Subject: Solar-rechargeable cyborg cockroaches for our search experiments

Dear design team,

Our research group studies whether insects could search collapsed buildings. We need a solar-rechargeable cyborg insect: a living adult Madagascar hissing cockroach with a control backpack, steered left or right by radio. We will build about 50 a year for our own experiments.

The animals are about 60 mm long and 24 mm wide and weigh about 7 g. Each of the nine abdominal joints bends 7° up and 10° down, and must stay free to do so. Everything the animal carries should weigh no more than 9 g. Standing, the equipped animal must pass under a 45 mm gap. It must walk, and right itself within two minutes if it rolls over.

We want 90 minutes of control from a full charge. Half an hour of full sun, with control switched off, should add at least three minutes. Control must work from 5 m. The stimulus may not exceed 0.5 mA and must leave no net charge in the tissue. A handler needs one manual control that stops it.

Our base stations use nRF24L01+ radios at 2.4 GHz. Our firmware and programming jig need an ATmega328P at 3.3 V on a board of the Arduino Pro Mini pattern, 33 by 18 mm with holes on a 2.54 mm grid. We change the radio or the charging circuit between experiments, so each must be replaceable on the bench without scrapping the rest. Battery and solar source must disconnect with hand tools, with no heat near the animal. Use is in dry arenas and on dry ground outdoors.

Cost matters moderately: this is a mid-priced research instrument. Our workshop has printers, mills, lathes, a laser cutter, small presses and moulding equipment, and a board assembly bench. We buy in electronics, stock materials, coatings and specialist films.

Kind regards,
The insect robotics group

**Design reasoning**

**What a 7 g animal can be asked to carry**

The load may weigh more than the animal, so every gram counts, and so does where it sits. The legs, abdomen and antennae stay under the animal's own muscles. I add no motor; I only have to bias the gait and keep out of its way.

I steer through the cerci, the two feelers at the tail. A pulse on one side should make the animal turn; a touch there normally turns it away from that side. The antennae are the other candidate, but they sweep through some 70° and would drag their wires with them. Each cercus takes one silver wire, with two ground wires in the fifth abdominal segment. All four are 0.127 mm solid silver, bared at the end and inserted 2.5 mm, so there is no joint at the skin.

The drive is 3.3 V at 50 Hz through 1 kΩ and 2.2 µF. With 10 kΩ of tissue, the first pulse peaks at 3.3 V / 11 kΩ = 0.3 mA, and the current settles to about 0.2 mA each way. The capacitor blocks direct current. The 10 kΩ is an assumption that must be measured on the animals.

**Energy**

The microcontroller takes 4 mA and the radio 14 mA; with the rest I allow 19 mA, or 0.07 W at 3.7 V. A 40 mAh lithium polymer cell gives 40 / 19 = 2.1 hours and weighs 1.15 g with its protection circuit.

A rigid solar panel on top of the backpack would give more power per area, but it would be the first thing to hit the ground in a roll, and it would cover the terminals. A rigid panel on the abdomen would lock the joints under it. So I use an organic solar film on the abdomen, with seven cell stripes, one to a plate. Between the tracks 349 mm² lie in the light, for about 14 mA at 0.95 V in full sun. The stripes form two strings of three stages; the two smallest share a stage, because together they nearly match the stripe ahead of them.

A converter raises this to 4.2 V at an estimated 2.3 mA. Thirty minutes then add 2.3 × 30 / 19 = 3.6 minutes of control. The converter's fixed voltage and the small current serve as the charger, so no charger chip is needed. The price is slow charging: 40 / 2.3 is about 17 hours of sun for a full cell.

**A film that lets the abdomen bend**

A seam's axis lies up to 2.1 mm below the film at the crown, so 10° of curl opens the seam by at most 2.1 × 0.175 = 0.37 mm. Glued flat over a 1.18 mm gap, the film would have to stretch by 31%, which would crack its gold tracks. I glue it only on the plates and let it stand in an arch over each seam: 1.68 mm of film on a 1.18 mm span leaves about 0.49 mm of slack.

The sheet has to be extremely thin. At 4 µm an arch should buckle at about 0.015 N, an estimate still to be tested. Stiffness goes with the cube of thickness, so a 25 µm film would be (25/4)³ = 244 times stiffer, and the abdomen could hardly bend against it. We have no coating plant for this, so a thin-film supplier makes the polyimide, cells, gold tracks and parylene seal as one sheet to my pattern.

A lead pulling on a 4 µm film would rip it. Two contact strips, laser cut from 0.075 mm copper-clad PET and bent, carry the poles up to where the leads land. Their feet lie 2 mm under the film's front margin, and a band of polyimide tape over the margin and the feet spreads the pull along the margin, which is glued to the plate below. Conductive fabric tabs hold the leads on the strips.

**Boards: stacked, not spread**

The controller's pattern is given, and radio and converter must be replaceable, so there are three boards. End to end they would measure 33 + 29 + 18 = 80 mm on a 60 mm body. A single combined board would be lower and lighter, but every change of radio would scrap it. I stack them on the thorax, where the plates do not need to bend.

From the bottom: controller 0.8 mm, foam pads 4.5, radio 1.2, foam pads 1.5, base 0.25, cell 3, guard 0.25, tape 0.05, hard spacer 0.75, converter 1.6. That makes 13.9 mm. The 4.5 mm gap takes the seven links between controller and radio. The 1.5 mm gap clears the radio's 1.3 mm solder cones by 0.2 mm. The cell sits 2.6 mm to the right, which leaves 0.5 mm to the radio's crystal can, less one layer of tape.

The boards are FR4, assembled on our bench. The foam and PET pieces are laser cut, since 50 sets a year do not pay for dies. Foam is right under the radio, but the pouch needs something hard above it: the terminals' legs come about 0.35 mm through the converter. The relieved spacer holds them clear, and the guard covers the pouch if they ever come down. Below the cell, a hard roll can squeeze the foam. On foam alone the cell's front edge, which holds its protection circuit, would come down on the solder cones; a short there could set the lithium cell on fire. So a second hard PET sheet, the base, lies between the whole cell and its pads. It adds 0.25 mm and 0.07 g, and no pack may be released without it.

Two turns of 12 mm polyimide tape bind the stack. It can be cut open on the bench, and the radio or the converter freed and replaced.

**Connections without heat**

Two screw terminal blocks on the converter take the cell leads and the solar leads. They weigh 2 × (0.22 + 2 × 0.28) = 1.56 g, about a fifth of the load. Soldered leads would save nearly all of that but need an iron beside the animal. I lay the blocks on their backs, so they rise at most about 6 mm above the converter; standing on it they would rise 8.5. Epoxy round their bent legs takes the knocks.

The stop is a slide switch at the front right, bedded in epoxy on the controller's edge. It cuts the controller and with it the pulses.

**Holding it on a curved back**

A hard saddle would have to match each animal. I use 50 Shore A rubber, 21 by 16 mm, with a smooth seat in the middle and short columns along the sides, all ending on the back and bonded with cyanoacrylate. It is pressed in one mould that parts at the flat top, so the columns need draft.

The stack leans 10° nose down with the thorax. To keep it off the abdomen I end it about over the waist, which pushes the controller 10 mm past the head.

**Leads and assembly**

The cell leads loop forward into the front block. The solar leads arch from the rear block to the tabs, and the electrode wires run back along both sides with slack for the bending abdomen.

The radio is threaded onto the links' long tails, soldered from above and clipped. Cell with base and guard, first turn of tape, spacer and converter follow. The converter is trimmed to 4.2 V before the second turn. The electrode wires are soldered last, outside the tape, and the saddle is stuck on. Only then does the backpack meet the animal: glue the saddle, insert and glue the electrodes, lay the film on the curled abdomen, clamp the leads.

**Check against the brief**

- Load up to 9 g: not shown. The estimate of 8 g is about used up with bare boards, so a pack with all its chips has to be weighed.
- 45 mm gap: met standing; the blocks reach 31 mm and the highest solar lead about 39 mm.
- 90 minutes of control: met by calculation, 2.1 hours.
- Three minutes from half an hour of sun: 3.6 minutes by calculation, with the switch off and the whole film lit. A low sun from ahead throws the stack's shadow on the front stripes, whose string gives over half the current, and then the three minutes are missed. The animal must be kept tail to the sun, and this is to be tested.
- Stimulus up to 0.5 mA: 0.3 mA for 10 kΩ of tissue, but below 3.3 V / 0.5 mA - 1 kΩ = 5.6 kΩ the first pulse would exceed the limit; to be tested. If any animal measures less, the 1 kΩ must become 6.8 kΩ: 3.3 V / 6.8 kΩ = 0.49 mA at worst.
- No net charge: met by the series capacitors only if the firmware ends each pulse train with the pin low, so that they discharge back through the tissue; a stop in mid-train is to be measured.
- Abdomen free: the slack covers the worst seam, 0.49 against 0.37 mm; the film's drag is to be tested.
- Steering left or right: to be tested, with the way each cercus turns the animal.
- Control from 5 m: to be tested. The antenna end of the radio reaches 3.7 mm past the cell, but a terminal block sits above it.
- Walking, and righting within two minutes: to be tested.
- Controller pattern: met, 33.0 by 17.8 mm on a 2.54 mm grid. The pins suit an ATmega328P at 3.3 V and an nRF24L01+, but neither chip is in the model yet; the parts lists must name them.
- Manual stop and disconnection without heat: met, by the switch in the controller's only feed and by the screw terminals.
- Bench replacement: met for the radio, once its seven links are unsoldered, with new tape and pads. Met for the charging circuit too: its two terminal blocks are bedded in epoxy on the converter and are changed with it as one unit. Their screws free every lead, so only the tape and the spacer are lost, but each further converter needs two blocks of its own. A pack already on an animal must first be cut free at the saddle and the electrode wires, which are then renewed. The same goes for a new electrode wire, since it needs an iron. Can you accept a new saddle and new wires at each such change? A plug could save the wires, but would add weight.
- Dry use: met; the boards are not sealed against rain.
- Mid-range cost: not costed. At 50 a year the solar film needs a quotation first.

The weak spot is the tall, forward load. On three feet the animal must set its middle feet further ahead than at rest to stay balanced. The controller's front edge is only 7 mm above the floor, so it meets any taller obstacle before the head does. The wire loops can snag in rubble. These weaknesses come with separate boards and a free abdomen, but are not solved yet: before release the loops must be tied down, the front edge needs a sloping nose, and the balance has to be worked out with the weighed pack.

design.py (build123d, millimetres) builds the pieces and their assembly, and ends with product, the parts list, where each made piece names the folder of its shop programs. Its other words: bodies: what moves as one, the first standing still; joins: how the copies of a body hold; joints: a tree, each at 0 in the pose drawn; flexible: thin and springy; cables: drawn only; order: each copy with the way it comes from, and how far; show: about six seconds of the product at work; slings: cloth or cord fast to two bodies; in_place: wound, tied or threaded where it sits; yearly: how many are made in a year; spec: the ratings, loads, sizes and flows of such a product; drives: what moves each axis; balances: it walks, flies, swims or balances. Part 1 of 2:

FILE: design.py
"""Solar-rechargeable cyborg cockroach: a radio stimulator on the thorax of a living hissing cockroach, and a solar film on its abdomen."""

import functools
import math

from build123d import *


# ---------------------------------------------------------------- The animal: head toward -x, its left side toward -y
BACK_X, BACK_Z, BACK_SLOPE = 34, 11, 14  # crest of the back, and the fall of the abdomen behind it
BACK_R = 21  # arch of the abdomen's plates


def back(x):
    """Height of the abdomen's crown behind the crest."""
    return BACK_Z - (x - BACK_X) * math.tan(math.radians(BACK_SLOPE))


# Sections: crown x, crown z, lean, half width, depth of the rim, depth of the belly, arch radius, fullness of the shoulder
BODY = [
    (1.5, 5.2, 0, 1.5, 0.4, 0.7, 30, 2),
    (2.1, 6, 0, 3.6, 1.2, 1.8, 30, 2),
    (3.5, 7.3, 0, 6.2, 2.8, 3.5, 30, 2.5),
    (6, 8.6, 0, 8.8, 4.6, 5.4, 30, 3.5),
    (9, 9.3, 0, 10.1, 5.4, 6.4, 30, 4),
    (11.5, 9.7, 0, 10.6, 5.8, 6.9, 30, 4),
    (19, 10.8, 0, 11.3, 6.1, 8.1, 30, 4),
    (26, 11.2, 0, 11.7, 5.8, 8.4, 27, 5),
    (30, 11.2, 7, 11.8, 5.5, 7.9, 24, 7),
    *[(x, back(x), BACK_SLOPE, half, rim, belly, BACK_R, 10) for x, half, rim, belly in [
        (34, 11.8, 5.2, 7.9), (38, 11.9, 5.1, 8.2), (42, 11.7, 4.9, 7.9), (46, 11, 4.3, 7),
        (50, 9.7, 3.5, 5.9), (54, 7.8, 2.5, 4.5), (58, 5, 1.5, 3), (61, 2, 0.6, 1.3)]],
]
PRONOTUM_END, MESOTHORAX_END, WAIST, TAIL = 11.5, 19, 26, 61
SEGMENTS, SEGMENT_PITCH = 9, 4
SEAMS = [WAIST + k * SEGMENT_PITCH for k in range(SEGMENTS)]
SEAM_STEP, SEAM_RUN = 0.35, 1.8  # each plate dips under the one ahead of it
TONGUE, TONGUE_INSET, RECESS, RECESS_INSET, LIP = 0.9, 0.9, 2.3, 0.55, 0.1  # overlap of the plates
SEAM_AXIS = 0.25  # depth of a seam's axis as a share of the body's
SEAM_RANGE = [-7, 10]  # nine seams arch 63 degrees up and curl 90 down; the thorax stays rigid under the saddle
CERCUS_AT, CERCUS_HEADING, CERCUS_L, CERCUS_D = (58.6, 2.8, 3.3), 40, 3, 1.1
MEMBRANE = 0.03  # play in the animal's ball joints

HEAD_AT, HEAD_R, HEAD_T, NECK, NECK_R = (3.6, 0, 2.3), 3.4, 4.1, (6.6, 0, 3), 1.3
NECK_RANGE = [-15, 5]
EYE_AT, EYE_R = (3.1, 2.4, 2.6), 1
ANTENNA_AT, ANTENNA_BALL, ANTENNA_L, ANTENNA_D, ANTENNA_BOW = (1.8, 2.4, 1.3), 0.5, 16.5, 0.6, 0.5
ANTENNA_POSE = {"left": (134, 0), "right": (180, 9)}  # heading from the tail, and rise
ANTENNA_SWEEP = (110, 180)
SCAPE_BEADS, SCAPE_PITCH = 3, 0.8
PALP = [(6, 2.1, 1.7), (6.6, 4.9, 2), (6.1, 6.1, 1.1), (5.6, 7, 0.5)]
PALP_D = 0.6

# The ranges of neck, antennae and legs are estimates
# Legs: hip; then length, heading (from the tail, outward) and rise of coxa, femur and tibia; length and heading of the tarsus
LEGS = {
    "front": ((9.7, 3.2, 2.3), (4, 15, -15), (6.3, 129, 10), (4.4, 86, -8), (3, 93)),
    "middle": ((17, 3, 2.1), (5.2, 13, -10), (7, 102, 7), (7.4, 39, -3), (4, 36)),
    "hind": ((24.3, 2.6, 2.1), (6, 15, -10), (8, 108, 9), (11, 18, -3), (5, 25)),
}
HIP_RANGE = {"front": [-30, 30], "middle": [-20, 45], "hind": [-20, 30]}  # positive swings the foot forward
LIFT_RANGE = [-70, 6]  # positive lifts the knee
KNEE_RANGE = {"front": [-50, 40], "middle": [-30, 60], "hind": [-25, 85]}
NEIGHBOUR = {"middle": ("hind", HIP_RANGE["hind"][0]), "hind": ("middle", 35)}  # the hip that swings aside to give a leg its whole range
HIP_BALL, TROCHANTER_BALL, KNEE_BALL, ANKLE_BALL, PAD_R = 1, 0.8, 0.7, 0.45, 0.5
COXA_W, COXA_T, FEMUR_W, FEMUR_T, TIBIA_D, TARSUS_D = 2.7, 1.3, 2.3, 1.5, 1.3, 1
SPINE_L, SPINE_D, SPINE_PITCH, SPINE_RAKE, TARSOMERES = 1.3, 0.32, 1.4, 45, 5
SIDES = {"left": -1, "right": 1}

# ---------------------------------------------------------------- The stack: x from the controller's front edge, z from its underside
STACK_AT, STACK_PITCH = (-10, 0, 7), 10
STACK = Pos(*STACK_AT) * Rot(0, -STACK_PITCH, 0)
GRID, HOLE_D = 2.54, 1
PAD_CORNER = 0.5

CONTROLLER_L, CONTROLLER_W, CONTROLLER_T = 13 * GRID, 7 * GRID, 0.8  # Arduino Pro Mini pattern
LEFT_ROW = ["TXD", "RXD", "RESET", "GND", "D2", "D3", "D4", "D5", "D6", "D7", "D8", "D9"]
RIGHT_ROW = ["RAW", "GND", "RESET", "+3V3", "A3", "A2", "A1", "A0", "D13", "D12", "D11", "D10"]
FRONT_ROW = ["GND", "GND", "+3V3", "RXD", "TXD", "DTR"]
LEFT_HOLES = [((k + 1.5) * GRID, -3 * GRID) for k in range(len(LEFT_ROW))]
RIGHT_HOLES = [(x, -y) for x, y in LEFT_HOLES]
FRONT_HOLES = [(GRID / 2, (k - 2.5) * GRID) for k in range(len(FRONT_ROW))]
RADIO_PAD_W, RADIO_PAD_L, RADIO_PAD_T, RADIO_PADS_X = 2.5, 6, 4.5, (12.9, 26.6)  # one each side of the microcontroller

RADIO_X, RADIO_L, RADIO_W, RADIO_T = 4.5, 29, 15.2, 1.2
RADIO_Z = CONTROLLER_T + RADIO_PAD_T
RADIO_TOP = RADIO_Z + RADIO_T
RADIO_PINS = ["GND", "+3V3", "CE", "CSN", "SCK", "MOSI", "MISO", "IRQ"]
RADIO_HOLES = [(1.5 + k % 2 * GRID, 6.2 - k // 2 * GRID) for k in range(len(RADIO_PINS))]
CRYSTAL_AT, CRYSTAL_L, CRYSTAL_W, CRYSTAL_H, CRYSTAL_RIM, CRYSTAL_PITCH = (11.5, -5.1), 11.2, 4.8, 3.8, 0.45, 4.88  # HC-49/S
CRYSTAL_HOLE_D, CRYSTAL_LEAD_D = 0.8, 0.5
CRYSTAL_HOLES = [(CRYSTAL_AT[0] + way * CRYSTAL_PITCH / 2, CRYSTAL_AT[1]) for way in (-1, 1)]

CELL_X, CELL_Y, CELL_L, CELL_W, CELL_T, CELL_HEAD_L = 8.8, 2.6, 21, 10, 3, 4
CELL_SEAL_T, CELL_SEAL_GAP, CELL_SEAL_H = 0.2, 0.1, 2.4  # the pouch's side seals, folded up
CELL_PAD_W, CELL_PAD_L, CELL_PAD_T, CELL_PADS_X = 2.2, 9, 1.5, (14.4, 28.2)
BASE_T = 0.25  # a hard sheet under the whole cell keeps it off the radio's solder when the foam is squeezed
CELL_Z = RADIO_TOP + CELL_PAD_T + BASE_T
CELL_TOP = CELL_Z + CELL_T
TAPE_W, TAPE_T, INNER_WRAP_X, OUTER_WRAP_X = 12, 0.05, 13, 11.9  # each turn is a closed band without its overlap
LINER_X, LINER_H = 10, 3  # a strip of the same tape between the pouch and the crystal
GUARD_X, GUARD_L, GUARD_T = 10.3, 20, 0.25  # a hard sheet over the whole top of the pouch
GUARD_TOP = CELL_TOP + GUARD_T
CONVERTER_PAD_Y, CONVERTER_PAD_T, RELIEF_W = (-3.4, 6.1), 0.75, 2.2  # a hard spacer, with a relief round each terminal's leg and its solder

CONVERTER_X, CONVERTER_Y, CONVERTER_L, CONVERTER_W, CONVERTER_T = 11.8, 1, 18, 13, 1.6
CONVERTER_Z = GUARD_TOP + TAPE_T + CONVERTER_PAD_T
CONVERTER_TOP = CONVERTER_Z + CONVERTER_T
SPARE_HOLES = [(16.3, -4.6), (16.3, -2.1)]
TAPE_ROOF = [(-4.6, 2.2), (0.5, 2.2), (5.2, 1.3), (6.9, 0.95)]  # y and height over the converter, where the tape rides on its parts

# Two-way screw terminal block of 3.5 pitch: x from its base to its screws, z from its back to its wire entries
BLOCK_PITCH, BLOCK_H, BLOCK_W, BLOCK_D, BLOCK_TOP = 3.5, 8.5, 7, 6.5, 3.5
BLOCK_BACK_FLAT, BLOCK_FACE_FLAT, BLOCK_STEP = 4.4, 5.3, 0.5
CAGE_X, CAGE_W, CAGE_D, CAGE_WALL, CAGE_GRIP = (0.8, 4.8), 2.8, 4.2, 0.3, 0.04  # pressed into the housing
SCREW_D, SCREW_HEAD_D, SCREW_HEAD_H, SCREW_TOP, SCREW_SLOT = 2, 2.5, 1.6, 7.9, 0.5
BLOCK_EDGE_R, FUNNEL_L, FUNNEL_W, FUNNEL_DEPTH = 0.15, 4.3, 3, 1
BLOCK_LEG_D, BLOCK_LEG_L, BLOCK_LEG_R = 0.8, 4.5, 0.5  # stock pins; bent, they come 0.35 through the converter, and their solder is kept under 0.5
# Middle of its two holes in the converter, heading, tilt, and the legs' bend: its height over the board and its reach from the block's base
BLOCKS = {"front": ((1.3, 1), 180, 11, 1.6, 1.1), "rear": ((16.6, 3.3), 0, 5, 0.6, 2.1)}
BLOCK_HOLES = {end: [(x, y + way * BLOCK_PITCH / 2) for way in (1, -1)] for end, ((x, y), *_) in BLOCKS.items()}
BED_W, BED_TOE, BED_DROP, BED_RISE = 6, 0.7, 1.2, 0.7  # clear epoxy that keeps a fall off the legs

# Slide switch SS12D00
SWITCH_AT, SWITCH_L, SWITCH_W, SWITCH_H, SWITCH_PITCH = (3.2, 10.2, 2.5), 8.6, 3.7, 3.5, 2.5
SLIDER_SIDE, SLIDER_H, SLIDER_TRAVEL = 1.5, 2, 2
SWITCH_LEG_W, SWITCH_LEG_T, SWITCH_LEG_L = 0.5, 0.3, 1.5  # clipped from 3.5
SWITCH_BED_L, SWITCH_BED_OUT, BUTTRESS_L, BUTTRESS_Y, BUTTRESS_Z = 7.4, 9.6, 2.9, 7.2, 4.8  # epoxy that carries the switch
SOLDER_D, SOLDER_H = 1.5, 1.3

# Saddle of 50 Shore A: moulded in rubber, since this shop prints no elastic resin
SADDLE_X, SADDLE_L, SADDLE_W, SADDLE_T, SADDLE_R = 11.5, 21, 16, 0.8, 1
SADDLE_TOP = -2 * TAPE_T
COLUMN_PITCH, COLUMN_SIDE, COLUMN_DRAFT, COLUMN_REACH = 2.4, 1.9, 8, 3.6
COLUMN_ROWS = {4.4: 8, 6.8: 7}  # y of each row, and its columns
SEAT_L, SEAT_W = 18, 6  # smooth oval between the columns

# ---------------------------------------------------------------- The solar module: x down the back from the crest, y across, measured round the arch
# One sheet: gold tracks and seven organic cells are coated on the film's underside, and parylene seals all but the two pads.
BACK = Pos(BACK_X, 0, BACK_Z) * Rot(0, BACK_SLOPE, 0)
PLATE = SEGMENT_PITCH / math.cos(math.radians(BACK_SLOPE))
FILM_T, TRACK_T, STRIPE_T = 0.03, 0.02, 0.05  # the whole sheet is 0.004 thick; its layers are drawn thicker, each coat with its seal
FILM_RISE = STRIPE_T + TRACK_T
FILM_EDGE = [(-3, 13.2), (12.5, 13.2), (21, 9.8), (30.5, 3.2)]
MARGIN_SLOPE = 11  # the front margin follows the plate ahead of the crest
# Over each seam the sheet stands free in an arch, 1.68 long on a span of 1.18. A seam opens by 0.37 at most, and the arch buckles at 0.015 N.
ARCH_R, ARCH_ANGLE = 0.3, 80
ARCH_SPAN = 4 * ARCH_R * math.sin(math.radians(ARCH_ANGLE))
STRIPE_HALVES = [11.3, 11.3, 11.3, 9.5, 7.7, 5.4, 2.8]  # 349 mm2 lie in the light, between the tracks
RIM, TRACK_W, TRACK_LAP, TRACK_GAP = 0.3, 1.1, 0.15, 0.45  # clear sealed edge; the rails; a track's lap on a cell, and its least gap to any other pole
END_LAP_L, END_LAP_W = 1.8, 0.3  # where a cell's plus leaves at its end
LINKS = {seam: STRIPE_HALVES[seam] for seam in (1, 2, 4)}  # plain series links: the seam that each bridges, and its half length
STRIP_W, STRIP_T, STRIP_R, STRIP_LAP, STRIP_FOOT = 2.4, 0.075, 1, 2, 2.8  # its foot lies under the pad and the band
STRIP_BOND = 0.02  # conductive adhesive film between a strip and its pad
STRIP_BENDS = {"left": [(69, 7.3), (-76, 7.5)], "right": [(100, 11)]}  # each bend, and the straight after it
BAND_X, BAND_W, BAND_HALF = -3.8, 3, 13.6  # tape across the film's front margin
TAB_L, TAB_W, TAB_T = 7.2, 4.6, 0.2
TAB_BORDER = {"left": 0, "right": 0.5}  # each strip ends in a paddle, so much larger than its tab all round
ELECTRODE_D, ELECTRODE_DEPTH, ELECTRODE_OUT = 0.127, 2.5, 0.5  # the bared end of its wire
GROUND_SEGMENT = 5

LEAD_D, LINK_D, SILVER_WIRE_D = 1.05, 0.6, 0.18


# ---------------------------------------------------------------- Helpers
def toward(heading, rise=0, side=1):
    """Unit vector at a heading from +x toward that side, rising from level."""
    h, r = math.radians(heading), math.radians(rise)
    return Vector(math.cos(h) * math.cos(r), side * math.sin(h) * math.cos(r), math.sin(r))


def aim(start, way):
    """Place with its origin at start, x along way and z as nearly up as can be."""
    way = Vector(way).normalized()
    return Plane(start, x_dir=way, z_dir=way.cross(Vector(0, 0, 1).cross(way))).location


def sided(point, side):
    return Vector(point[0], side * point[1], point[2])


def at(place, *point):
    return (place * Pos(*point)).position


def row_at(x):
    a, b = next(((a, b) for a, b in zip(BODY, BODY[1:]) if x <= b[0]), BODY[-2:])
    share = (x - a[0]) / (b[0] - a[0])
    return [u + (v - u) * share for u, v in zip(a, b)]


def crown(x):
    """Frame of the body's section at x, with its origin on the crown."""
    _, top, lean, *_ = row_at(x)
    return Pos(x, 0, top) * Rot(0, lean, 0)


def body_section(x, inset=0):
    """The animal's outline at x: an arched plate above the rim and a shallow belly below it."""
    _, _, _, half, rim, belly, arch, full = row_at(x)
    inset *= max(0.55, min(1, belly / 8))
    half, rim, belly = half - 1.3 * inset, rim - inset, belly - 2 * inset
    across = [math.sin(math.radians(a)) for a in range(-90, 91, 15)]
    sag = lambda y: arch - math.sqrt(arch**2 - y**2)
    plate = [(0, s * half, -inset - sag(s * half) - (rim - sag(half)) * (1 - math.sqrt(1 - abs(s) ** full))) for s in across]
    under = [(0, s * half, -inset - rim - (belly - rim) * (1 - abs(s) ** 3.5)) for s in across[::-2]]
    return crown(x) * Face(Wire([Edge.make_spline([Vector(p) for p in line]) for line in (plate, under)]))


def seam_axis(x):
    return at(crown(x), 0, 0, -SEAM_AXIS * row_at(x)[5])


def leg_joints(pair, side):
    """Hip, trochanter, knee, ankle and toe; the toe's pad stands on the floor."""
    hip, *links, (length, heading) = LEGS[pair]
    points = [sided(hip, side)]
    for size, turn, rise in links:
        points.append(points[-1] + toward(turn, rise, side) * size)
    fall = math.degrees(math.asin((PAD_R - points[-1].Z) / length))
    return [*points, points[-1] + toward(heading, fall, side) * length]


def leg_place(pair, link, side):
    points = leg_joints(pair, side)
    return aim(points[link], points[link + 1] - points[link])


def rod(start, end, start_d, end_d):
    start, end = Vector(start), Vector(end)
    plane, length = Plane(start, z_dir=end - start), (end - start).length
    return Solid.make_cylinder(start_d / 2, length, plane) if start_d == end_d else Solid.make_cone(start_d / 2, end_d / 2, length, plane)


def ball(centre, radius):
    return Pos(centre) * Solid.make_sphere(radius)


def head_capsule(room=0):
    """A flattened ball, with that much room round it."""
    with BuildPart() as capsule:
        with BuildSketch(Plane.XZ):
            Ellipse(HEAD_R + room, HEAD_T / 2 + room)
            split(bisect_by=Plane.YZ)
        revolve(axis=Axis.Z)
    return Pos(HEAD_AT) * capsule.part


def electrode_places():
    """Each electrode's origin is where it enters the animal, its x pointing out."""
    x = SEAMS[GROUND_SEGMENT - 1] + 0.3 * SEGMENT_PITCH
    _, _, _, half, rim, *_ = row_at(x)
    places = {}
    for name, side in SIDES.items():
        way = toward(CERCUS_HEADING, 0, side)
        places[name, "cercus"] = aim(sided(CERCUS_AT, side) + way * CERCUS_L, way)
        places[name, "ground"] = aim(at(crown(x), 0, side * (half - 0.2), 0.2 - rim), (0, side, 0))
    return places


ELECTRODES = electrode_places()


def puncture(place):
    return place * rod((-ELECTRODE_DEPTH, 0, 0), (ELECTRODE_OUT, 0, 0), ELECTRODE_D + MEMBRANE, ELECTRODE_D + MEMBRANE)


# ---------------------------------------------------------------- The animal, bought alive
def hip_sockets(pair):
    return [ball(sided(LEGS[pair][0], side), HIP_BALL + MEMBRANE) for side in SIDES.values()]


@functools.cache
def make_pronotum():
    with BuildPart() as pronotum:
        loft([body_section(row[0]) for row in BODY if row[0] <= PRONOTUM_END])
        add(head_capsule(0.4), mode=Mode.SUBTRACT)
        add([ball(NECK, NECK_R + MEMBRANE), *hip_sockets("front")], mode=Mode.SUBTRACT)
    return pronotum.part


def plate_sections(start, end):
    return [body_section(start, SEAM_STEP), body_section(start + SEAM_RUN), body_section(end)]


def recess_sections(end):
    return [body_section(end - RECESS, RECESS_INSET), body_section(end, LIP)]


@functools.cache
def make_mesothorax():
    with BuildPart() as mesothorax:
        loft(plate_sections(PRONOTUM_END, MESOTHORAX_END), ruled=True)
        add(hip_sockets("middle"), mode=Mode.SUBTRACT)
    return mesothorax.part


@functools.cache
def make_metathorax():
    with BuildPart() as metathorax:
        loft(plate_sections(MESOTHORAX_END, WAIST), ruled=True)
        loft(recess_sections(WAIST), ruled=True, mode=Mode.SUBTRACT)
        add(hip_sockets("hind"), mode=Mode.SUBTRACT)
    return metathorax.part


def make_abdomen_segment(number):
    start, end = SEAMS[number - 1], min(SEAMS[number - 1] + SEGMENT_PITCH, TAIL)
    with BuildPart() as segment:
        loft([body_section(start - TONGUE, TONGUE_INSET), *plate_sections(start, end)], ruled=True)
        if number < SEGMENTS:
            loft(recess_sections(end), ruled=True, mode=Mode.SUBTRACT)
        for name, side in SIDES.items():
            if number == SEGMENTS:
                add(rod(sided(CERCUS_AT, side), ELECTRODES[name, "cercus"].position, CERCUS_D, CERCUS_D / 2))
                add(puncture(ELECTRODES[name, "cercus"]), mode=Mode.SUBTRACT)
            if number == GROUND_SEGMENT:
                add(puncture(ELECTRODES[name, "ground"]), mode=Mode.SUBTRACT)
    return segment.part


def make_head():
    with BuildPart() as head:
        add(head_capsule())
        add(ball(NECK, NECK_R))
        for side in SIDES.values():
            add(ball(sided(EYE_AT, side), EYE_R))
            add(ball(sided(ANTENNA_AT, side), ANTENNA_BALL + MEMBRANE), mode=Mode.SUBTRACT)
            for start, end in zip(PALP, PALP[1:]):
                add(rod(sided(start, side), sided(end, side), 0.7 * PALP_D, PALP_D))
                add(ball(sided(end, side), 0.65 * PALP_D))
    return head.part


def make_antenna():
    with BuildPart() as antenna:
        for share in (0, 0.25, 0.5, 0.75, 1):
            with BuildSketch(Plane.YZ.offset(share * ANTENNA_L)), Locations((0, 4 * ANTENNA_BOW * share * (1 - share))):
                Circle(ANTENNA_D / 2 * (1 - 0.6 * share))
        loft()
        Sphere(ANTENNA_BALL)
        with Locations(*[(k * SCAPE_PITCH + ANTENNA_BALL / 2, 0, 0.1 * k) for k in range(1, SCAPE_BEADS + 1)]):
            Sphere(0.63 * ANTENNA_D)
    return antenna.part


def leg_link(length, width, thickness, swell, own_ball, next_ball):
    """A flattened spindle along x, with a ball at its root and a socket at its end."""
    with BuildPart() as link:
        for share, size in zip((0, 0.25, 0.5, 0.75, 1), swell):
            with BuildSketch(Plane.YZ.offset(share * length)):
                Ellipse(size * width / 2, (0.3 + 0.7 * size) * thickness / 2 * (0.9 if share in (0, 1) else 1))
        loft()
        Sphere(own_ball)
        with Locations((length, 0, 0)):
            Sphere(next_ball + MEMBRANE, mode=Mode.SUBTRACT)
    return link.part


def make_coxa(pair):
    return leg_link(LEGS[pair][1][0], COXA_W, COXA_T, (0.4, 0.85, 1, 0.6, 0.25), HIP_BALL, TROCHANTER_BALL)


def make_femur(pair):
    return leg_link(LEGS[pair][2][0], FEMUR_W, FEMUR_T, (0.35, 0.75, 1, 0.8, 0.35), TROCHANTER_BALL, KNEE_BALL)


def make_tibia(pair):
    length = LEGS[pair][3][0]
    with BuildPart() as tibia:
        with BuildSketch():
            Polygon((0, 0), (length, 0), (length, 0.28 * TIBIA_D), (length - 1, TIBIA_D / 2), (2, TIBIA_D / 2), (0, 0.28 * TIBIA_D), align=None)
        revolve(axis=Axis.X)
        Sphere(KNEE_BALL)
        for k in range(int((length - 2) / SPINE_PITCH)):
            root = Vector(length - 1.5 - k * SPINE_PITCH, 0, 0)
            for turn in (-75, 0, 75):
                way = Vector(0, 0, 1).rotate(Axis.Y, SPINE_RAKE).rotate(Axis.X, turn + 10)
                add(rod(root + way * 0.3, root + way * (0.3 + SPINE_L * (1 if turn else 0.75)), SPINE_D, SPINE_D / 6))
        with Locations((length, 0, 0)):
            Sphere(ANKLE_BALL + MEMBRANE, mode=Mode.SUBTRACT)
    return tibia.part


def make_tarsus(pair):
    length = LEGS[pair][4][0]
    step = length / TARSOMERES
    beads = [point for k in range(TARSOMERES - 1) for point in ((k * step, 0.25 * TARSUS_D), ((k + 0.95) * step, TARSUS_D / 2))]
    with BuildPart() as tarsus:
        with BuildSketch():
            Polygon(*[(0, 0), *beads, (length - step, 0.25 * TARSUS_D), (length, 0.3 * TARSUS_D), (length, 0)][::-1], align=None)
        revolve(axis=Axis.X)
        Sphere(ANKLE_BALL)
        with Locations((length, 0, 0)):
            Sphere(PAD_R)
        for side in SIDES.values():
            add(rod((length, side * 0.15, 0.1), (length + 0.7, side * 0.7, 0.1), SPINE_D, SPINE_D / 4))
    return tarsus.part


# ---------------------------------------------------------------- Saddle and pads
@functools.cache
def make_saddle():
    """In the stack's frame. Its columns and its seat end on the three plates of the thorax."""
    last = SADDLE_X + SADDLE_L - COLUMN_PITCH / 2
    spots = [(last - k * COLUMN_PITCH, side * y) for y, count in COLUMN_ROWS.items() for k in range(count) for side in SIDES.values()]
    with BuildPart() as thorax:
        loft([body_section(row[0]) for row in BODY if row[0] <= PRONOTUM_END])
        loft([body_section(x) for x in (PRONOTUM_END, MESOTHORAX_END, WAIST)], ruled=True)
    with BuildPart() as saddle:
        with BuildSketch(Plane.XY.offset(SADDLE_TOP)), Locations((SADDLE_X + SADDLE_L / 2, 0)):
            RectangleRounded(SADDLE_L, SADDLE_W, SADDLE_R)
        extrude(amount=-SADDLE_T)
        with BuildSketch(Plane.XY.offset(SADDLE_TOP - SADDLE_T)):
            with Locations(*spots):
                Rectangle(COLUMN_SIDE, COLUMN_SIDE)
        extrude(amount=-(COLUMN_REACH - SADDLE_T), taper=COLUMN_DRAFT)
        with BuildSketch(Plane.XY.offset(SADDLE_TOP - SADDLE_T)), Locations((last + COLUMN_SIDE / 2 - SEAT_L / 2, 0)):
            SlotOverall(SEAT_L, SEAT_W)
        extrude(amount=-COLUMN_REACH / 2, taper=COLUMN_DRAFT)
        add(STACK.inverse() * thorax.part, mode=Mode.SUBTRACT)
        add(saddle.solids().sort_by(SortBy.VOLUME)[-1], mode=Mode.REPLACE)
    return saddle.part


def pad(length, width, thickness):
    with BuildPart() as part:
        with BuildSketch():
            RectangleRounded(length, width, PAD_CORNER)
        extrude(amount=thickness)
    return part.part


def make_radio_pad():
    return pad(RADIO_PAD_W, RADIO_PAD_L, RADIO_PAD_T)


def make_cell_pad():
    return pad(CELL_PAD_W, CELL_PAD_L, CELL_PAD_T)


def make_cell_base():
    return pad(CELL_L, CELL_W, BASE_T)


def make_cell_guard():
    return pad(GUARD_L, CELL_W, GUARD_T)


def converter_pad_outline():
    """In the converter's frame. A relief runs in from the nearer end to each leg, and the last takes the corner with it."""
    (left, right), half = CONVERTER_PAD_Y, RELIEF_W / 2
    (x, outer), (_, inner) = BLOCK_HOLES["rear"]
    rear = [(CONVERTER_L, inner - half), (x - half, inner - half), (x - half, inner + half), (CONVERTER_L, inner + half), (CONVERTER_L, outer - half), (x - half, outer - half), (x - half, right)]
    front = [point for x, y in BLOCK_HOLES["front"] for point in ((0, y + half), (x + half, y + half), (x + half, y - half), (0, y - half))]
    return [(0, left), (CONVERTER_L, left), *rear, (0, right), *front]


def make_converter_pad():
    with BuildPart() as spacer:
        with BuildSketch() as outline:
            Polygon(*converter_pad_outline(), align=None)
            fillet(outline.vertices(), PAD_CORNER)
        extrude(amount=CONVERTER_PAD_T)
    return spacer.part


# ---------------------------------------------------------------- Boards: origin at the middle of the front edge
def bare_board(length, width, thickness, holes):
    with BuildPart() as board:
        Box(length, width, thickness, align=(Align.MIN, Align.CENTER, Align.MIN))
        for diameter, spots in holes:
            with Locations(*spots):
                Hole(diameter / 2)
    return board.part


def make_controller_board():
    return bare_board(CONTROLLER_L, CONTROLLER_W, CONTROLLER_T, [(HOLE_D, LEFT_HOLES + RIGHT_HOLES + FRONT_HOLES)])


def make_radio_board():
    return bare_board(RADIO_L, RADIO_W, RADIO_T, [(HOLE_D, RADIO_HOLES), (CRYSTAL_HOLE_D, CRYSTAL_HOLES)])


def make_converter_board():
    return bare_board(CONVERTER_L, CONVERTER_W, CONVERTER_T, [(HOLE_D, BLOCK_HOLES["front"] + BLOCK_HOLES["rear"] + SPARE_HOLES)])


# ---------------------------------------------------------------- Bought electrical parts
def make_crystal():
    with BuildPart() as crystal:
        with BuildSketch():
            SlotOverall(CRYSTAL_L, CRYSTAL_W)
        extrude(amount=CRYSTAL_RIM)
        with BuildSketch():
            SlotOverall(CRYSTAL_L - CRYSTAL_RIM, CRYSTAL_W - CRYSTAL_RIM)
        extrude(amount=CRYSTAL_H)
        fillet(crystal.edges().group_by(Axis.Z)[-1], CRYSTAL_RIM)
        with BuildSketch(), GridLocations(CRYSTAL_PITCH, 0, 2, 1):
            Circle(CRYSTAL_LEAD_D / 2)
        extrude(amount=-RADIO_T)
    return crystal.part


def make_cell_pouch():
    with BuildPart() as pouch, Locations((CELL_HEAD_L, 0, 0)):
        Box(CELL_L - CELL_HEAD_L, CELL_W, CELL_T, align=(Align.MIN, Align.CENTER, Align.MIN))
        fillet(pouch.edges().group_by(Axis.X)[1] + pouch.edges().group_by(Axis.X)[2], 0.4)
        with Locations((0, 0, CELL_T)), GridLocations(0, CELL_W - 2 * CELL_SEAL_T - CELL_SEAL_GAP, 1, 2):
            Box(CELL_L, CELL_SEAL_GAP, CELL_SEAL_H, align=(Align.MIN, Align.CENTER, Align.MAX), mode=Mode.SUBTRACT)
    return pouch.part


def make_cell_head():
    """The cell's protection circuit under its tape."""
    with BuildPart() as head:
        Box(CELL_HEAD_L, CELL_W, CELL_T, align=(Align.MIN, Align.CENTER, Align.MIN))
        fillet(head.edges().group_by(Axis.X)[0] + head.edges().group_by(Axis.X)[1], 1.1)
    return head.part


def block_on_legs(end):
    """The block's place over the middle of its two holes, with x along its heading."""
    _, _, tilt, height, reach = BLOCKS[end]
    return Pos(0, 0, height) * Rot(0, -tilt, 0) * Pos(reach, 0, -BLOCK_D / 2)


def make_terminal_housing():
    shoulder, middle, entry_l = (BLOCK_D - BLOCK_TOP) / 2, BLOCK_D / 2, CAGE_X[1] - CAGE_X[0] - 2 * CAGE_WALL
    with BuildPart() as housing:
        with BuildSketch(Plane.XZ):
            Polygon((0, 0), (BLOCK_BACK_FLAT, 0), (BLOCK_H, shoulder), (BLOCK_H, BLOCK_D - shoulder),
                    (BLOCK_FACE_FLAT, BLOCK_D - BLOCK_STEP), (BLOCK_FACE_FLAT, BLOCK_D), (0, BLOCK_D), align=None)
        extrude(amount=BLOCK_W / 2, both=True)
        fillet(housing.edges().group_by(Axis.Y)[0] + housing.edges().group_by(Axis.Y)[-1], BLOCK_EDGE_R)
        for way in (1, -1):
            for depth, length, width in ((0, FUNNEL_L, FUNNEL_W), (FUNNEL_DEPTH, entry_l, CAGE_W - CAGE_GRIP)):
                with BuildSketch(Plane.XY.offset(BLOCK_D - depth)), Locations((sum(CAGE_X) / 2, way * BLOCK_PITCH / 2)):
                    Rectangle(length, width)
            loft(mode=Mode.SUBTRACT)
        with GridLocations(0, BLOCK_PITCH, 1, 2):
            with Locations((0, 0, middle)):
                Box(CAGE_X[1], CAGE_W - CAGE_GRIP, CAGE_D - CAGE_GRIP, align=(Align.MIN, Align.CENTER, Align.CENTER), mode=Mode.SUBTRACT)
            with Locations((sum(CAGE_X) / 2, 0, BLOCK_D)):
                Box(entry_l, CAGE_W - CAGE_GRIP, BLOCK_D, mode=Mode.SUBTRACT)
            with Locations((BLOCK_H, 0, middle)):
                Cylinder(SCREW_HEAD_D / 2 + 0.1, BLOCK_H, rotation=(0, 90, 0), mode=Mode.SUBTRACT)
    return housing.part


def make_terminal_contact(end):
    """Clamping cage with its screw, and its leg bent down into the converter."""
    _, _, tilt, _, reach = BLOCKS[end]
    middle, length, bend = BLOCK_D / 2, CAGE_X[1] - CAGE_X[0], math.radians(90 - tilt)
    corner, drop = Vector(-reach, 0, middle), BLOCK_LEG_L - reach + BLOCK_LEG_R * (2 * math.tan(bend / 2) - bend)
    with BuildPart() as contact:
        with Locations((sum(CAGE_X) / 2, 0, middle)):
            Box(length, CAGE_W, CAGE_D)
            with Locations((0, 0, CAGE_WALL)):
                Box(length - 2 * CAGE_WALL, CAGE_W - 2 * CAGE_WALL, CAGE_D, mode=Mode.SUBTRACT)
        add(rod((CAGE_X[1] - 1, 0, middle), (SCREW_TOP - SCREW_HEAD_H, 0, middle), SCREW_D, SCREW_D))
        add(rod((SCREW_TOP - SCREW_HEAD_H, 0, middle), (SCREW_TOP, 0, middle), SCREW_HEAD_D, SCREW_HEAD_D))
        with Locations((SCREW_TOP, 0, middle)):
            Box(2 * SCREW_SLOT, SCREW_SLOT, 2 * SCREW_HEAD_D, mode=Mode.SUBTRACT)
        with BuildLine():
            FilletPolyline((CAGE_X[0], 0, middle), corner, corner + toward(0, -90 - tilt) * drop, radius=BLOCK_LEG_R)
        with BuildSketch(Plane((CAGE_X[0], 0, middle), z_dir=(1, 0, 0))):
            Circle(BLOCK_LEG_D / 2)
        sweep()
    return contact.part


def make_block_bed(end):
    """A fillet from the converter's end up the block's base, round its legs; its origin is between their holes."""
    (x, _), heading, _, height, _ = BLOCKS[end]
    edge = x if heading else CONVERTER_L - x
    foot, top = (at(block_on_legs(end), 0, 0, BLOCK_D / 2 + z) for z in (-height - BED_DROP, BED_RISE))
    with BuildPart() as bed:
        with BuildSketch(Plane.XZ):
            Polygon((-BED_TOE, 0), (edge, 0), (edge, foot.Z), (foot.X, foot.Z), (top.X, top.Z), (-BED_TOE, BED_TOE / 2), align=None)
        extrude(amount=BED_W / 2, both=True)
        add([block_on_legs(end) * pole * make_terminal_contact(end) for pole in POLES], mode=Mode.SUBTRACT)
    return bed.part


def make_switch_case():
    with BuildPart() as case:
        Box(SWITCH_L, SWITCH_W, SWITCH_H, align=(Align.CENTER, Align.CENTER, Align.MIN))
        fillet(case.edges().filter_by(Axis.X).group_by(Axis.Z)[-1], 0.3)
        with Locations((0, 0, SWITCH_H)):
            Box(SLIDER_SIDE + SLIDER_TRAVEL, SLIDER_SIDE + 0.1, 2, mode=Mode.SUBTRACT)
        with GridLocations(SWITCH_PITCH, 0, 3, 1):
            Box(SWITCH_LEG_W, SWITCH_LEG_T, SWITCH_LEG_L, align=(Align.CENTER, Align.CENTER, Align.MAX))
    return case.part


def make_switch_bed():
    """In the stack's frame: a bead along the controller's edge under the switch, and a buttress up its flank ahead of the wires."""
    edge, flank, under = CONTROLLER_W / 2, SWITCH_AT[1] - SWITCH_W / 2, SWITCH_AT[2]
    bead = [(edge, CONTROLLER_T), (edge, 0), (SWITCH_BED_OUT, CONTROLLER_T), (SWITCH_BED_OUT, under), (flank, under)]
    with BuildPart() as bed:
        for length, inboard in ((SWITCH_BED_L, [(flank + 0.1, CONTROLLER_T)]), (BUTTRESS_L, [(flank, BUTTRESS_Z), (BUTTRESS_Y, CONTROLLER_T)])):
            with BuildSketch(Plane.YZ):
                Polygon(*bead, *inboard, align=None)
            extrude(amount=length, dir=(1, 0, 0))
    return bed.part


def make_switch_slider():
    with BuildPart() as slider:
        Box(SLIDER_SIDE, SLIDER_SIDE, SLIDER_H + 1, align=(Align.CENTER, Align.CENTER, Align.MIN))
        chamfer(slider.edges().group_by(Axis.Z)[-1], 0.2)
    return slider.part


def make_solder_joint():
    """A wire's clipped end in its cone of solder, standing on z = 0."""
    stub = HOLE_D / 2 - 0.05
    with BuildPart() as joint:
        with BuildSketch(Plane.XZ):
            with BuildLine():
                Polyline((SOLDER_D / 2, 0), (stub, 0), (stub, -CONTROLLER_T), (0, -CONTROLLER_T), (0, SOLDER_H), (0.25, SOLDER_H))
                RadiusArc((0.25, SOLDER_H), (SOLDER_D / 2, 0), SOLDER_D)
            make_face()
        revolve(axis=Axis.Z)
    return joint.part


# ---------------------------------------------------------------- Tape
def wrap_outline(layer):
    """The section (y, z) that a turn of tape is wound on: the first takes in the cell and its guard, the second the converter too."""
    out = layer * TAPE_T
    wide, narrow = CONTROLLER_W / 2 + out, RADIO_W / 2 + out
    flank = [(wide, -out), (wide, CONTROLLER_T + out), (narrow, RADIO_Z + out), (narrow, RADIO_TOP + CRYSTAL_H + out)]
    if layer == 0:
        roof = [(narrow, GUARD_TOP), (CELL_Y - CELL_W / 2, GUARD_TOP)]
    else:
        left = CONVERTER_Y - CONVERTER_W / 2
        roof = [(narrow, CONVERTER_TOP), *[(y, CONVERTER_TOP + z) for y, z in TAPE_ROOF[::-1]], (left, CONVERTER_TOP), (left, CONVERTER_Z)]
    return [*flank[:-1], *roof, *[(-y, z) for y, z in flank[::-1]]]


def wrap(layer):
    with BuildPart() as band:
        with BuildSketch(Plane.YZ):
            core = Polygon(*wrap_outline(layer), align=None)
            offset(amount=TAPE_T, kind=Kind.ARC)
            add(core, mode=Mode.SUBTRACT)
        extrude(amount=TAPE_W)
        if layer:
            (x, y), *_ = BLOCKS["front"]
            with Locations((0, CONVERTER_Y + y, CONVERTER_TOP)):
                Box(2 * (CONVERTER_X - OUTER_WRAP_X + x + BLOCK_LEG_D), BLOCK_W + 0.6, BLOCK_D, align=(Align.CENTER, Align.CENTER, Align.MIN), mode=Mode.SUBTRACT)
    return band.part


def make_cell_liner():
    with BuildPart() as liner:
        Box(TAPE_W, TAPE_T, LINER_H, align=(Align.MIN, Align.MAX, Align.CENTER))
    return liner.part


def make_inner_wrap():
    return wrap(0)


def make_outer_wrap():
    return wrap(1)


# ---------------------------------------------------------------- Solar module: flat outlines, draped over the back
def film_half(x):
    """Half the film's width at x."""
    (x0, y0), (x1, y1) = next((a, b) for a, b in zip(FILM_EDGE, FILM_EDGE[1:]) if x <= b[0])
    return y0 + (y1 - y0) * (x - x0) / (x1 - x0)


def rail(x, side, inset=0):
    """The point at x on the outer edge of that side's rail, or that far inside it."""
    return x, side * (film_half(x) - RIM - inset)


def lit(stripe):
    """From and to, in x, of a stripe's width in the light: the flat between two arches."""
    return stripe * PLATE + ARCH_SPAN, (stripe + 1) * PLATE


def bar(start, end, half):
    return [(start, -half), (end, -half), (end, half), (start, half)]


def film_outline():
    return [(x, -y) for x, y in FILM_EDGE] + FILM_EDGE[::-1]


def stripe_outline(stripe):
    """A cell's minus lies along one long edge: the front one, but stripe 6 has it at the rear. Its plus leaves by the other edge or by an end."""
    front, rear = lit(stripe)
    return bar(front - TRACK_LAP, rear + TRACK_LAP, STRIPE_HALVES[stripe])


def link_outline(seam):
    return bar(lit(seam - 1)[1], lit(seam)[0], LINKS[seam])


def cathode_outline():
    """From its pad along the left edge, with a bar to the minus of each string: stripes 1 and 4."""
    pad, corner, first, fourth = FILM_EDGE[0][0], FILM_EDGE[1][0], lit(0)[0], lit(3)[0]
    ahead, behind = pad + STRIP_LAP, lit(2)[1] + TRACK_LAP + TRACK_GAP
    return [rail(pad, -1), rail(corner, -1), rail(fourth, -1), (fourth, STRIPE_HALVES[3]), (behind, STRIPE_HALVES[3]), (behind, rail(corner, -1, TRACK_W)[1]),
            rail(first, -1, TRACK_W), (first, STRIPE_HALVES[0]), (ahead + TRACK_GAP, STRIPE_HALVES[0]), rail(ahead + TRACK_GAP, -1, STRIP_W), rail(pad, -1, STRIP_W)]


def end_lap(stripe, start):
    """From the rail on to the right end of a stripe, and back, going toward the tail."""
    half, end = STRIPE_HALVES[stripe], start + END_LAP_L
    return [(start, half + TRACK_GAP), (start, half - END_LAP_W), (end, half - END_LAP_W), (end, half + TRACK_GAP)]


def anode_outline():
    """From its pad along the right edge, to the plus of each string: the ends of stripe 3, and of stripes 6 and 7 together."""
    (pad, _), (corner, _), (flank, _), _ = FILM_EDGE
    ahead, past_sixth, tip = pad + STRIP_LAP, lit(5)[1] + TRACK_LAP + TRACK_GAP, lit(6)[1]
    return [rail(pad, 1, STRIP_W), rail(ahead, 1, STRIP_W), (ahead, STRIPE_HALVES[0] + TRACK_GAP), *end_lap(2, lit(2)[1] - END_LAP_L), rail(lit(5)[0], 1, TRACK_W),
            *end_lap(5, lit(5)[0])[1:], (past_sixth, STRIPE_HALVES[5] + TRACK_GAP), (past_sixth, STRIPE_HALVES[6] + TRACK_GAP), *end_lap(6, tip - END_LAP_L)[:3],
            *[rail(x, 1) for x in (tip, flank, corner, pad)]]


def tail_link_outline():
    """From the left end of stripe 5, clear of the end of stripe 6, to the bar that is the minus of stripes 6 and 7."""
    end, front, rear = lit(4)[1], lit(5)[1], lit(6)[0]
    start, lap, clear = end - END_LAP_L, END_LAP_W - STRIPE_HALVES[4], -STRIPE_HALVES[5] - TRACK_GAP
    return [*[rail(x, -1) for x in (start, FILM_EDGE[2][0], rear)], (rear, STRIPE_HALVES[6]), (front, STRIPE_HALVES[6]), (front, clear), (end, clear), (end, lap), (start, lap)]


def crown_line(rise):
    """The module's section that far above the plates: the front margin, then an arch over each seam and a flat on each plate."""
    crest = ARCH_R * (1 - 2 * math.cos(math.radians(ARCH_ANGLE)))
    with BuildLine() as line:
        for k in range(len(STRIPE_HALVES)):
            x, lead = k * PLATE, 0 if k else MARGIN_SLOPE
            foot = CenterArc((x, ARCH_R), ARCH_R - rise, lead - 90, ARCH_ANGLE - lead)
            Line((x - PLATE + ARCH_SPAN, rise) if k else foot @ 0 - (foot % 0) * PLATE, foot @ 0)
            CenterArc((x + ARCH_SPAN / 2, crest), ARCH_R + rise, 90 - ARCH_ANGLE, 2 * ARCH_ANGLE)
            foot = CenterArc((x + ARCH_SPAN, ARCH_R), ARCH_R - rise, -90 - ARCH_ANGLE, ARCH_ANGLE)
        Line(foot @ 1, (FILM_EDGE[-1][0] + 1, rise))
    return line.wire()


def draped(outlines, rise, thickness):
    """A layer of the module, lying on the back; rise is that of its underside."""
    under, over = crown_line(rise), crown_line(rise + thickness)
    with BuildPart() as layer:
        with BuildSketch(Plane.XZ):
            with BuildLine():
                add([under, over])
                for end in (0, -1):
                    Line(*[line.vertices().sort_by(Axis.X)[end] for line in (under, over)])
            make_face()
        revolve(axis=Axis((0, 0, -BACK_R), (1, 0, 0)))
        with BuildSketch(Plane.XY.offset(-BACK_R / 2)):
            for outline in outlines:
                Polygon(*[(x, BACK_R * math.sin(y / BACK_R)) for x, y in outline], align=None)
        extrude(amount=BACK_R, dir=(0, 0, 1), mode=Mode.INTERSECT)
    return layer.part


def make_solar_film():
    return draped([film_outline()], FILM_RISE, FILM_T)


def make_solar_tracks():
    """All the gold, which is evaporated through one mask."""
    return draped([cathode_outline(), anode_outline(), tail_link_outline(), *[link_outline(seam) for seam in LINKS]], STRIPE_T, TRACK_T)


def make_solar_stripe(stripe):
    return draped([stripe_outline(stripe)], 0, STRIPE_T)


def make_front_band():
    return draped([bar(BAND_X, BAND_X + BAND_W, BAND_HALF)], FILM_RISE + FILM_T, TAPE_T)


def strip_frames(name):
    """Frames on the strip's underside at the start and the end of each straight, x along it."""
    frames = [Location(), Pos(STRIP_FOOT, 0, 0)]
    for angle, straight in STRIP_BENDS[name]:
        centre = STRIP_R + STRIP_T if angle > 0 else -STRIP_R
        frames.append(frames[-1] * Pos(0, 0, centre) * Rot(0, -angle, 0) * Pos(0, 0, -centre))
        frames.append(frames[-1] * Pos(straight, 0, 0))
    return frames


def paddle(name):
    """Length and width of the strip's end, which carries the tab."""
    return TAB_L + 2 * TAB_BORDER[name], TAB_W + 2 * TAB_BORDER[name]


def make_contact_strip(name):
    frames = strip_frames(name)
    faces = [[(at(f, 0, 0, z).X, at(f, 0, 0, z).Z) for f in frames] for z in (0, STRIP_T)]
    with BuildPart() as strip:
        with BuildSketch(Plane.XZ):
            with BuildLine():
                for points in faces:
                    for k in range(0, len(points), 2):
                        straight = Line(points[k], points[k + 1])
                        if k + 2 < len(points):
                            TangentArc(points[k + 1], points[k + 2], tangent=straight % 1)
                for k in (0, -1):
                    Line(faces[0][k], faces[1][k])
            make_face()
        extrude(amount=STRIP_W / 2, both=True)
        with Locations(frames[-1]):
            Box(*paddle(name), STRIP_T, align=(Align.MAX, Align.CENTER, Align.MIN))
    return strip.part


def make_contact_tab():
    with BuildPart() as tab:
        Box(TAB_L, TAB_W, TAB_T, align=(Align.CENTER, Align.CENTER, Align.MIN))
    return tab.part


def make_electrode():
    with BuildPart() as electrode:
        with BuildSketch(Plane.YZ.offset(-ELECTRODE_DEPTH)):
            Circle(ELECTRODE_D / 2)
        extrude(amount=ELECTRODE_DEPTH + ELECTRODE_OUT)
    return electrode.part


# ---------------------------------------------------------------- Places
RADIO = STACK * Pos(RADIO_X, 0, RADIO_Z)
CELL = STACK * Pos(CELL_X, CELL_Y, CELL_Z)
CONVERTER = STACK * Pos(CONVERTER_X, CONVERTER_Y, CONVERTER_Z)
SWITCH = STACK * Pos(*SWITCH_AT)
BED = {end: CONVERTER * Pos(x, y, CONVERTER_T) * Rot(0, 0, heading) for end, ((x, y), heading, *_) in BLOCKS.items()}
BLOCK = {end: place * block_on_legs(end) for end, place in BED.items()}
POLES = [Pos(0, way * BLOCK_PITCH / 2, 0) for way in (1, -1)]
STRIP_X, STRIP_TURN = FILM_EDGE[0][0] + STRIP_LAP, math.degrees((FILM_EDGE[0][1] - RIM - STRIP_W / 2) / BACK_R)
MARGIN = {name: BACK * Pos(0, 0, -BACK_R) * Rot(-side * STRIP_TURN, 0, 0) * Pos(0, 0, BACK_R) * Rot(0, -MARGIN_SLOPE, 0) for name, side in SIDES.items()}
STRIP = {name: place * Pos(STRIP_X, 0, STRIPE_T - STRIP_T - STRIP_BOND) * Rot(0, 0, 180) for name, place in MARGIN.items()}
TAB = {name: STRIP[name] * strip_frames(name)[-1] * Pos(-paddle(name)[0] / 2, 0, STRIP_T) for name in SIDES}
ANTENNA = {name: aim(sided(ANTENNA_AT, side), toward(*ANTENNA_POSE[name], side)) for name, side in SIDES.items()}
LEFT_PIN, RIGHT_PIN = dict(zip(LEFT_ROW, LEFT_HOLES)), dict(zip(RIGHT_ROW, RIGHT_HOLES))
WIRED_HOLES = [*[LEFT_PIN[n] for n in ("GND", "D7", "D8", "D9")], *[RIGHT_PIN[n] for n in ("RAW", "GND", "+3V3", "D13", "D12", "D11", "D10")]]

if __name__ == "__main__":
    coxa, femur, tibia, tarsus = ({pair: make(pair) for pair in LEGS} for make in (make_coxa, make_femur, make_tibia, make_tarsus))
    antenna, housing, solder = make_antenna(), make_terminal_housing(), make_solder_joint()
    tab, electrode, radio_pad, cell_pad = make_contact_tab(), make_electrode(), make_radio_pad(), make_cell_pad()
    contact = {end: make_terminal_contact(end) for end in BLOCKS}
    front_stripe = make_solar_stripe(0)
    assembly = Compound(children=[
        Location() * make_pronotum(),  # Pronotum-1
        Location() * make_mesothorax(),  # Mesothorax-1
        Location() * make_metathorax(),  # Metathorax-1
        Location() * make_head(),  # Head-1
        *[place * antenna for place in ANTENNA.values()],  # Antenna
        Location() * make_abdomen_segment(1),  # Abdomen segment 1-1
        Location() * make_abdomen_segment(2),  # Abdomen segment 2-1
        Location() * make_abdomen_segment(3),  # Abdomen segment 3-1
        Location() * make_abdomen_segment(4),  # Abdomen segment 4-1
        Location() * make_abdomen_segment(5),  # Abdomen segment 5-1
        Location() * make_abdomen_segment(6),  # Abdomen segment 6-1
        Location() * make_abdomen_segment(7),  # Abdomen segment 7-1
        Location() * make_abdomen_segment(8),  # Abdomen segment 8-1
        Location() * make_abdomen_segment(9),  # Abdomen segment 9-1
        *[leg_place("front", 0, side) * coxa["front"] for side in SIDES.values()],  # Front coxa
        *[leg_place("front", 1, side) * femur["front"] for side in SIDES.values()],  # Front femur
        *[leg_place("front", 2, side) * tibia["front"] for side in SIDES.values()],  # Front tibia
        *[leg_place("front", 3, side) * tarsus["front"] for side in SIDES.values()],  # Front tarsus
        *[leg_place("middle", 0, side) * coxa["middle"] for side in SIDES.values()],  # Middle coxa
        *[leg_place("middle", 1, side) * femur["middle"] for side in SIDES.values()],  # Middle femur
        *[leg_place("middle", 2, side) * tibia["middle"] for side in SIDES.values()],  # Middle tibia
        *[leg_place("middle", 3, side) * tarsus["middle"] for side in SIDES.values()],  # Middle tarsus
        *[leg_place("hind", 0, side) * coxa["hind"] for side in SIDES.values()],  # Hind coxa
        *[leg_place("hind", 1, side) * femur["hind"] for side in SIDES.values()],  # Hind femur
        *[leg_place("hind", 2, side) * tibia["hind"] for side in SIDES.values()],  # Hind tibia
        *[leg_place("hind", 3, side) * tarsus["hind"] for side in SIDES.values()],  # Hind tarsus
        STACK * make_saddle(),  # Saddle-1
        STACK * make_controller_board(),  # Controller board-1
        STACK * make_switch_bed(),  # Switch bed-1
        SWITCH * make_switch_case(),  # Switch case-1
        SWITCH * Pos(-SLIDER_TRAVEL / 2, 0, SWITCH_H - 1) * make_switch_slider(),  # Switch slider-1
        *[STACK * Pos(x, 0, CONTROLLER_T) * radio_pad for x in RADIO_PADS_X],  # Radio pad
        RADIO * make_radio_board(),  # Radio board-1
        RADIO * Pos(*CRYSTAL_AT, RADIO_T) * make_crystal(),  # Crystal-1
        *[STACK * Pos(*hole, CONTROLLER_T) * solder for hole in WIRED_HOLES],  # Solder joint
        *[RADIO * Pos(*hole, RADIO_T) * solder for hole in RADIO_HOLES[:-1]],  # Solder joint
        *[STACK * Pos(x, CELL_Y, RADIO_TOP) * cell_pad for x in CELL_PADS_X],  # Cell pad
        STACK * Pos(CELL_X + CELL_L / 2, CELL_Y, RADIO_TOP + CELL_PAD_T) * make_cell_base(),  # Cell base-1
        CELL * make_cell_pouch(),  # Cell pouch-1
        CELL * make_cell_head(),  # Cell head-1
        STACK * Pos(LINER_X, CELL_Y - CELL_W / 2, CELL_Z + CELL_T / 2) * make_cell_liner(),  # Cell liner-1
        STACK * Pos(GUARD_X + GUARD_L / 2, CELL_Y, CELL_TOP) * make_cell_guard(),  # Cell guard-1

        STACK * Pos(INNER_WRAP_X, 0, 0) * make_inner_wrap(),  # Inner wrap-1
        CONVERTER * Pos(0, 0, -CONVERTER_PAD_T) * make_converter_pad(),  # Converter pad-1
        CONVERTER * make_converter_board(),  # Converter board-1
        *[place * housing for place in BLOCK.values()],  # Terminal housing
        *[BLOCK["front"] * pole * contact["front"] for pole in POLES],  # Front terminal contact
        *[BLOCK["rear"] * pole * contact["rear"] for pole in POLES],  # Rear terminal contact
        BED["front"] * make_block_bed("front"),  # Front block bed-1
        BED["rear"] * make_block_bed("rear"),  # Rear block bed-1
        STACK * Pos(OUTER_WRAP_X, 0, 0) * make_outer_wrap(),  # Outer wrap-1
        *[BACK * Pos(k * PLATE, 0, 0) * front_stripe for k in range(3)],  # Front solar stripe
        BACK * make_solar_stripe(3),  # Fourth solar stripe-1
        BACK * make_solar_stripe(4),  # Fifth solar stripe-1
        BACK * make_solar_stripe(5),  # Sixth solar stripe-1
        BACK * make_solar_stripe(6),  # Seventh solar stripe-1
        BACK * make_solar_tracks(),  # Solar tracks-1
        BACK * make_solar_film(),  # Solar film-1
        BACK * make_front_band(),  # Front band-1
        STRIP["left"] * make_contact_strip("left"),  # Left contact strip-1
        STRIP["right"] * make_contact_strip("right"),  # Right contact strip-1
        *[place * tab for place in TAB.values()],  # Contact tab
        *[place * electrode for place in ELECTRODES.values()],  # Electrode
    ])

# ---------------------------------------------------------------- The product
ANIMAL = "living adult Madagascar hissing cockroach"
MODULE = "organic solar module 1.9 V 14 mW on polyimide, gold tracks, parylene sealed, 0.004 thick"
LIPO = "lithium polymer cell 3.7 V 40 mAh with protection circuit"
TERMINAL = "two-way screw terminal block, 3.5 pitch, pins 4.5 long, 10 A"
SLIDE = "slide switch SS12D00, 30 V 0.3 A"
SHELL, BELLY, LIMB = "#15110e gloss plastic", "#2e1610 gloss plastic", "#2b1210 gloss plastic"  # cuticle
ABDOMEN = [f"Abdomen segment {k + 1}-1" for k in range(SEGMENTS)]
STRIPES = [*[f"Front solar stripe-{k}" for k in (1, 2, 3)], *[f"{n} solar stripe-1" for n in ("Fourth", "Fifth", "Sixth", "Seventh")]]
SHEETS = ["Solar film-1", "Solar tracks-1"]
FIRST_COVERED = SEAMS.index(BACK_X)
MARGIN_BODY = f"abdomen {FIRST_COVERED}"  # carries the module's front margin
NUMBER = {name: k + 1 for k, name in enumerate(SIDES)}
THORAX = {"front": "Pronotum-1", "middle": "Mesothorax-1", "hind": "Metathorax-1"}
ELECTRODE_COPY = {key: f"Electrode-{k + 1}" for k, key in enumerate(ELECTRODES)}
CONTROLLER_JOINTS = [f"Solder joint-{k + 1}" for k in range(len(WIRED_HOLES))]
ELECTRODE_JOINTS = {name: CONTROLLER_JOINTS[WIRED_HOLES.index(hole)] for name, hole in (("left", LEFT_PIN["D9"]), ("right", RIGHT_PIN["D10"]))}
RADIO_JOINTS = [f"Solder joint-{len(WIRED_HOLES) + k + 1}" for k in range(len(RADIO_HOLES) - 1)]
CONTACTS = {end: [f"{end.title()} terminal contact-{k}" for k in (1, 2)] for end in BLOCKS}
UP, OUT_OF_BACK = list(toward(0, 90 + STACK_PITCH)), list(toward(0, 90 - BACK_SLOPE))


def living(finish, grams):
    return {"bought": ANIMAL, "finish": finish, "grams": grams}


def module_layer(finish, grams):
    return {"bought": MODULE, "finish": finish, "grams": grams, "flexible": True}


def made(name, material, finish, **more):
    return {name: {"folder": name.lower().replace(" ", "_"), "material": material, "finish": finish, **more}}


def leg_copy(pair, link, name):
    return f"{pair.title()} {link}-{NUMBER[name]}"


def muscle_joint(name, on, moves, centre, axis, travel, pair):
    # No friction or catch holds the pair: the animal's muscles move and hold them, about more axes than this one
    return {"name": name, "type": "hinge", "on": on, "moves": moves, "at": list(centre), "axis": list(axis), "range": travel, "holds_by": pair}


bodies = {"thorax": [], "head": ["Head-1"], "slider": ["Switch slider-1"], **{f"abdomen {k + 1}": [copy] for k, copy in enumerate(ABDOMEN)}}
joints = [
    {"name": "power", "type": "slide", "on": "thorax", "moves": "slider", "at": list(SWITCH.position), "axis": list(toward(0, STACK_PITCH)),
     "range": [0, SLIDER_TRAVEL], "holds_by": ["Switch case-1", "Switch slider-1"]},
    muscle_joint("neck", "thorax", "head", NECK, (0, 1, 0), NECK_RANGE, ["Pronotum-1", "Head-1"]) | {"lifted": True},  # it rises on its own legs to tuck its head
    *[muscle_joint(f"abdomen bend {k + 1}", f"abdomen {k}" if k else "thorax", f"abdomen {k + 1}", seam_axis(x), (0, 1, 0), SEAM_RANGE,
                   [["Metathorax-1", *ABDOMEN][k], ABDOMEN[k]]) | {"lifted": True} for k, x in enumerate(SEAMS)],  # it curls fully only over an obstacle
]
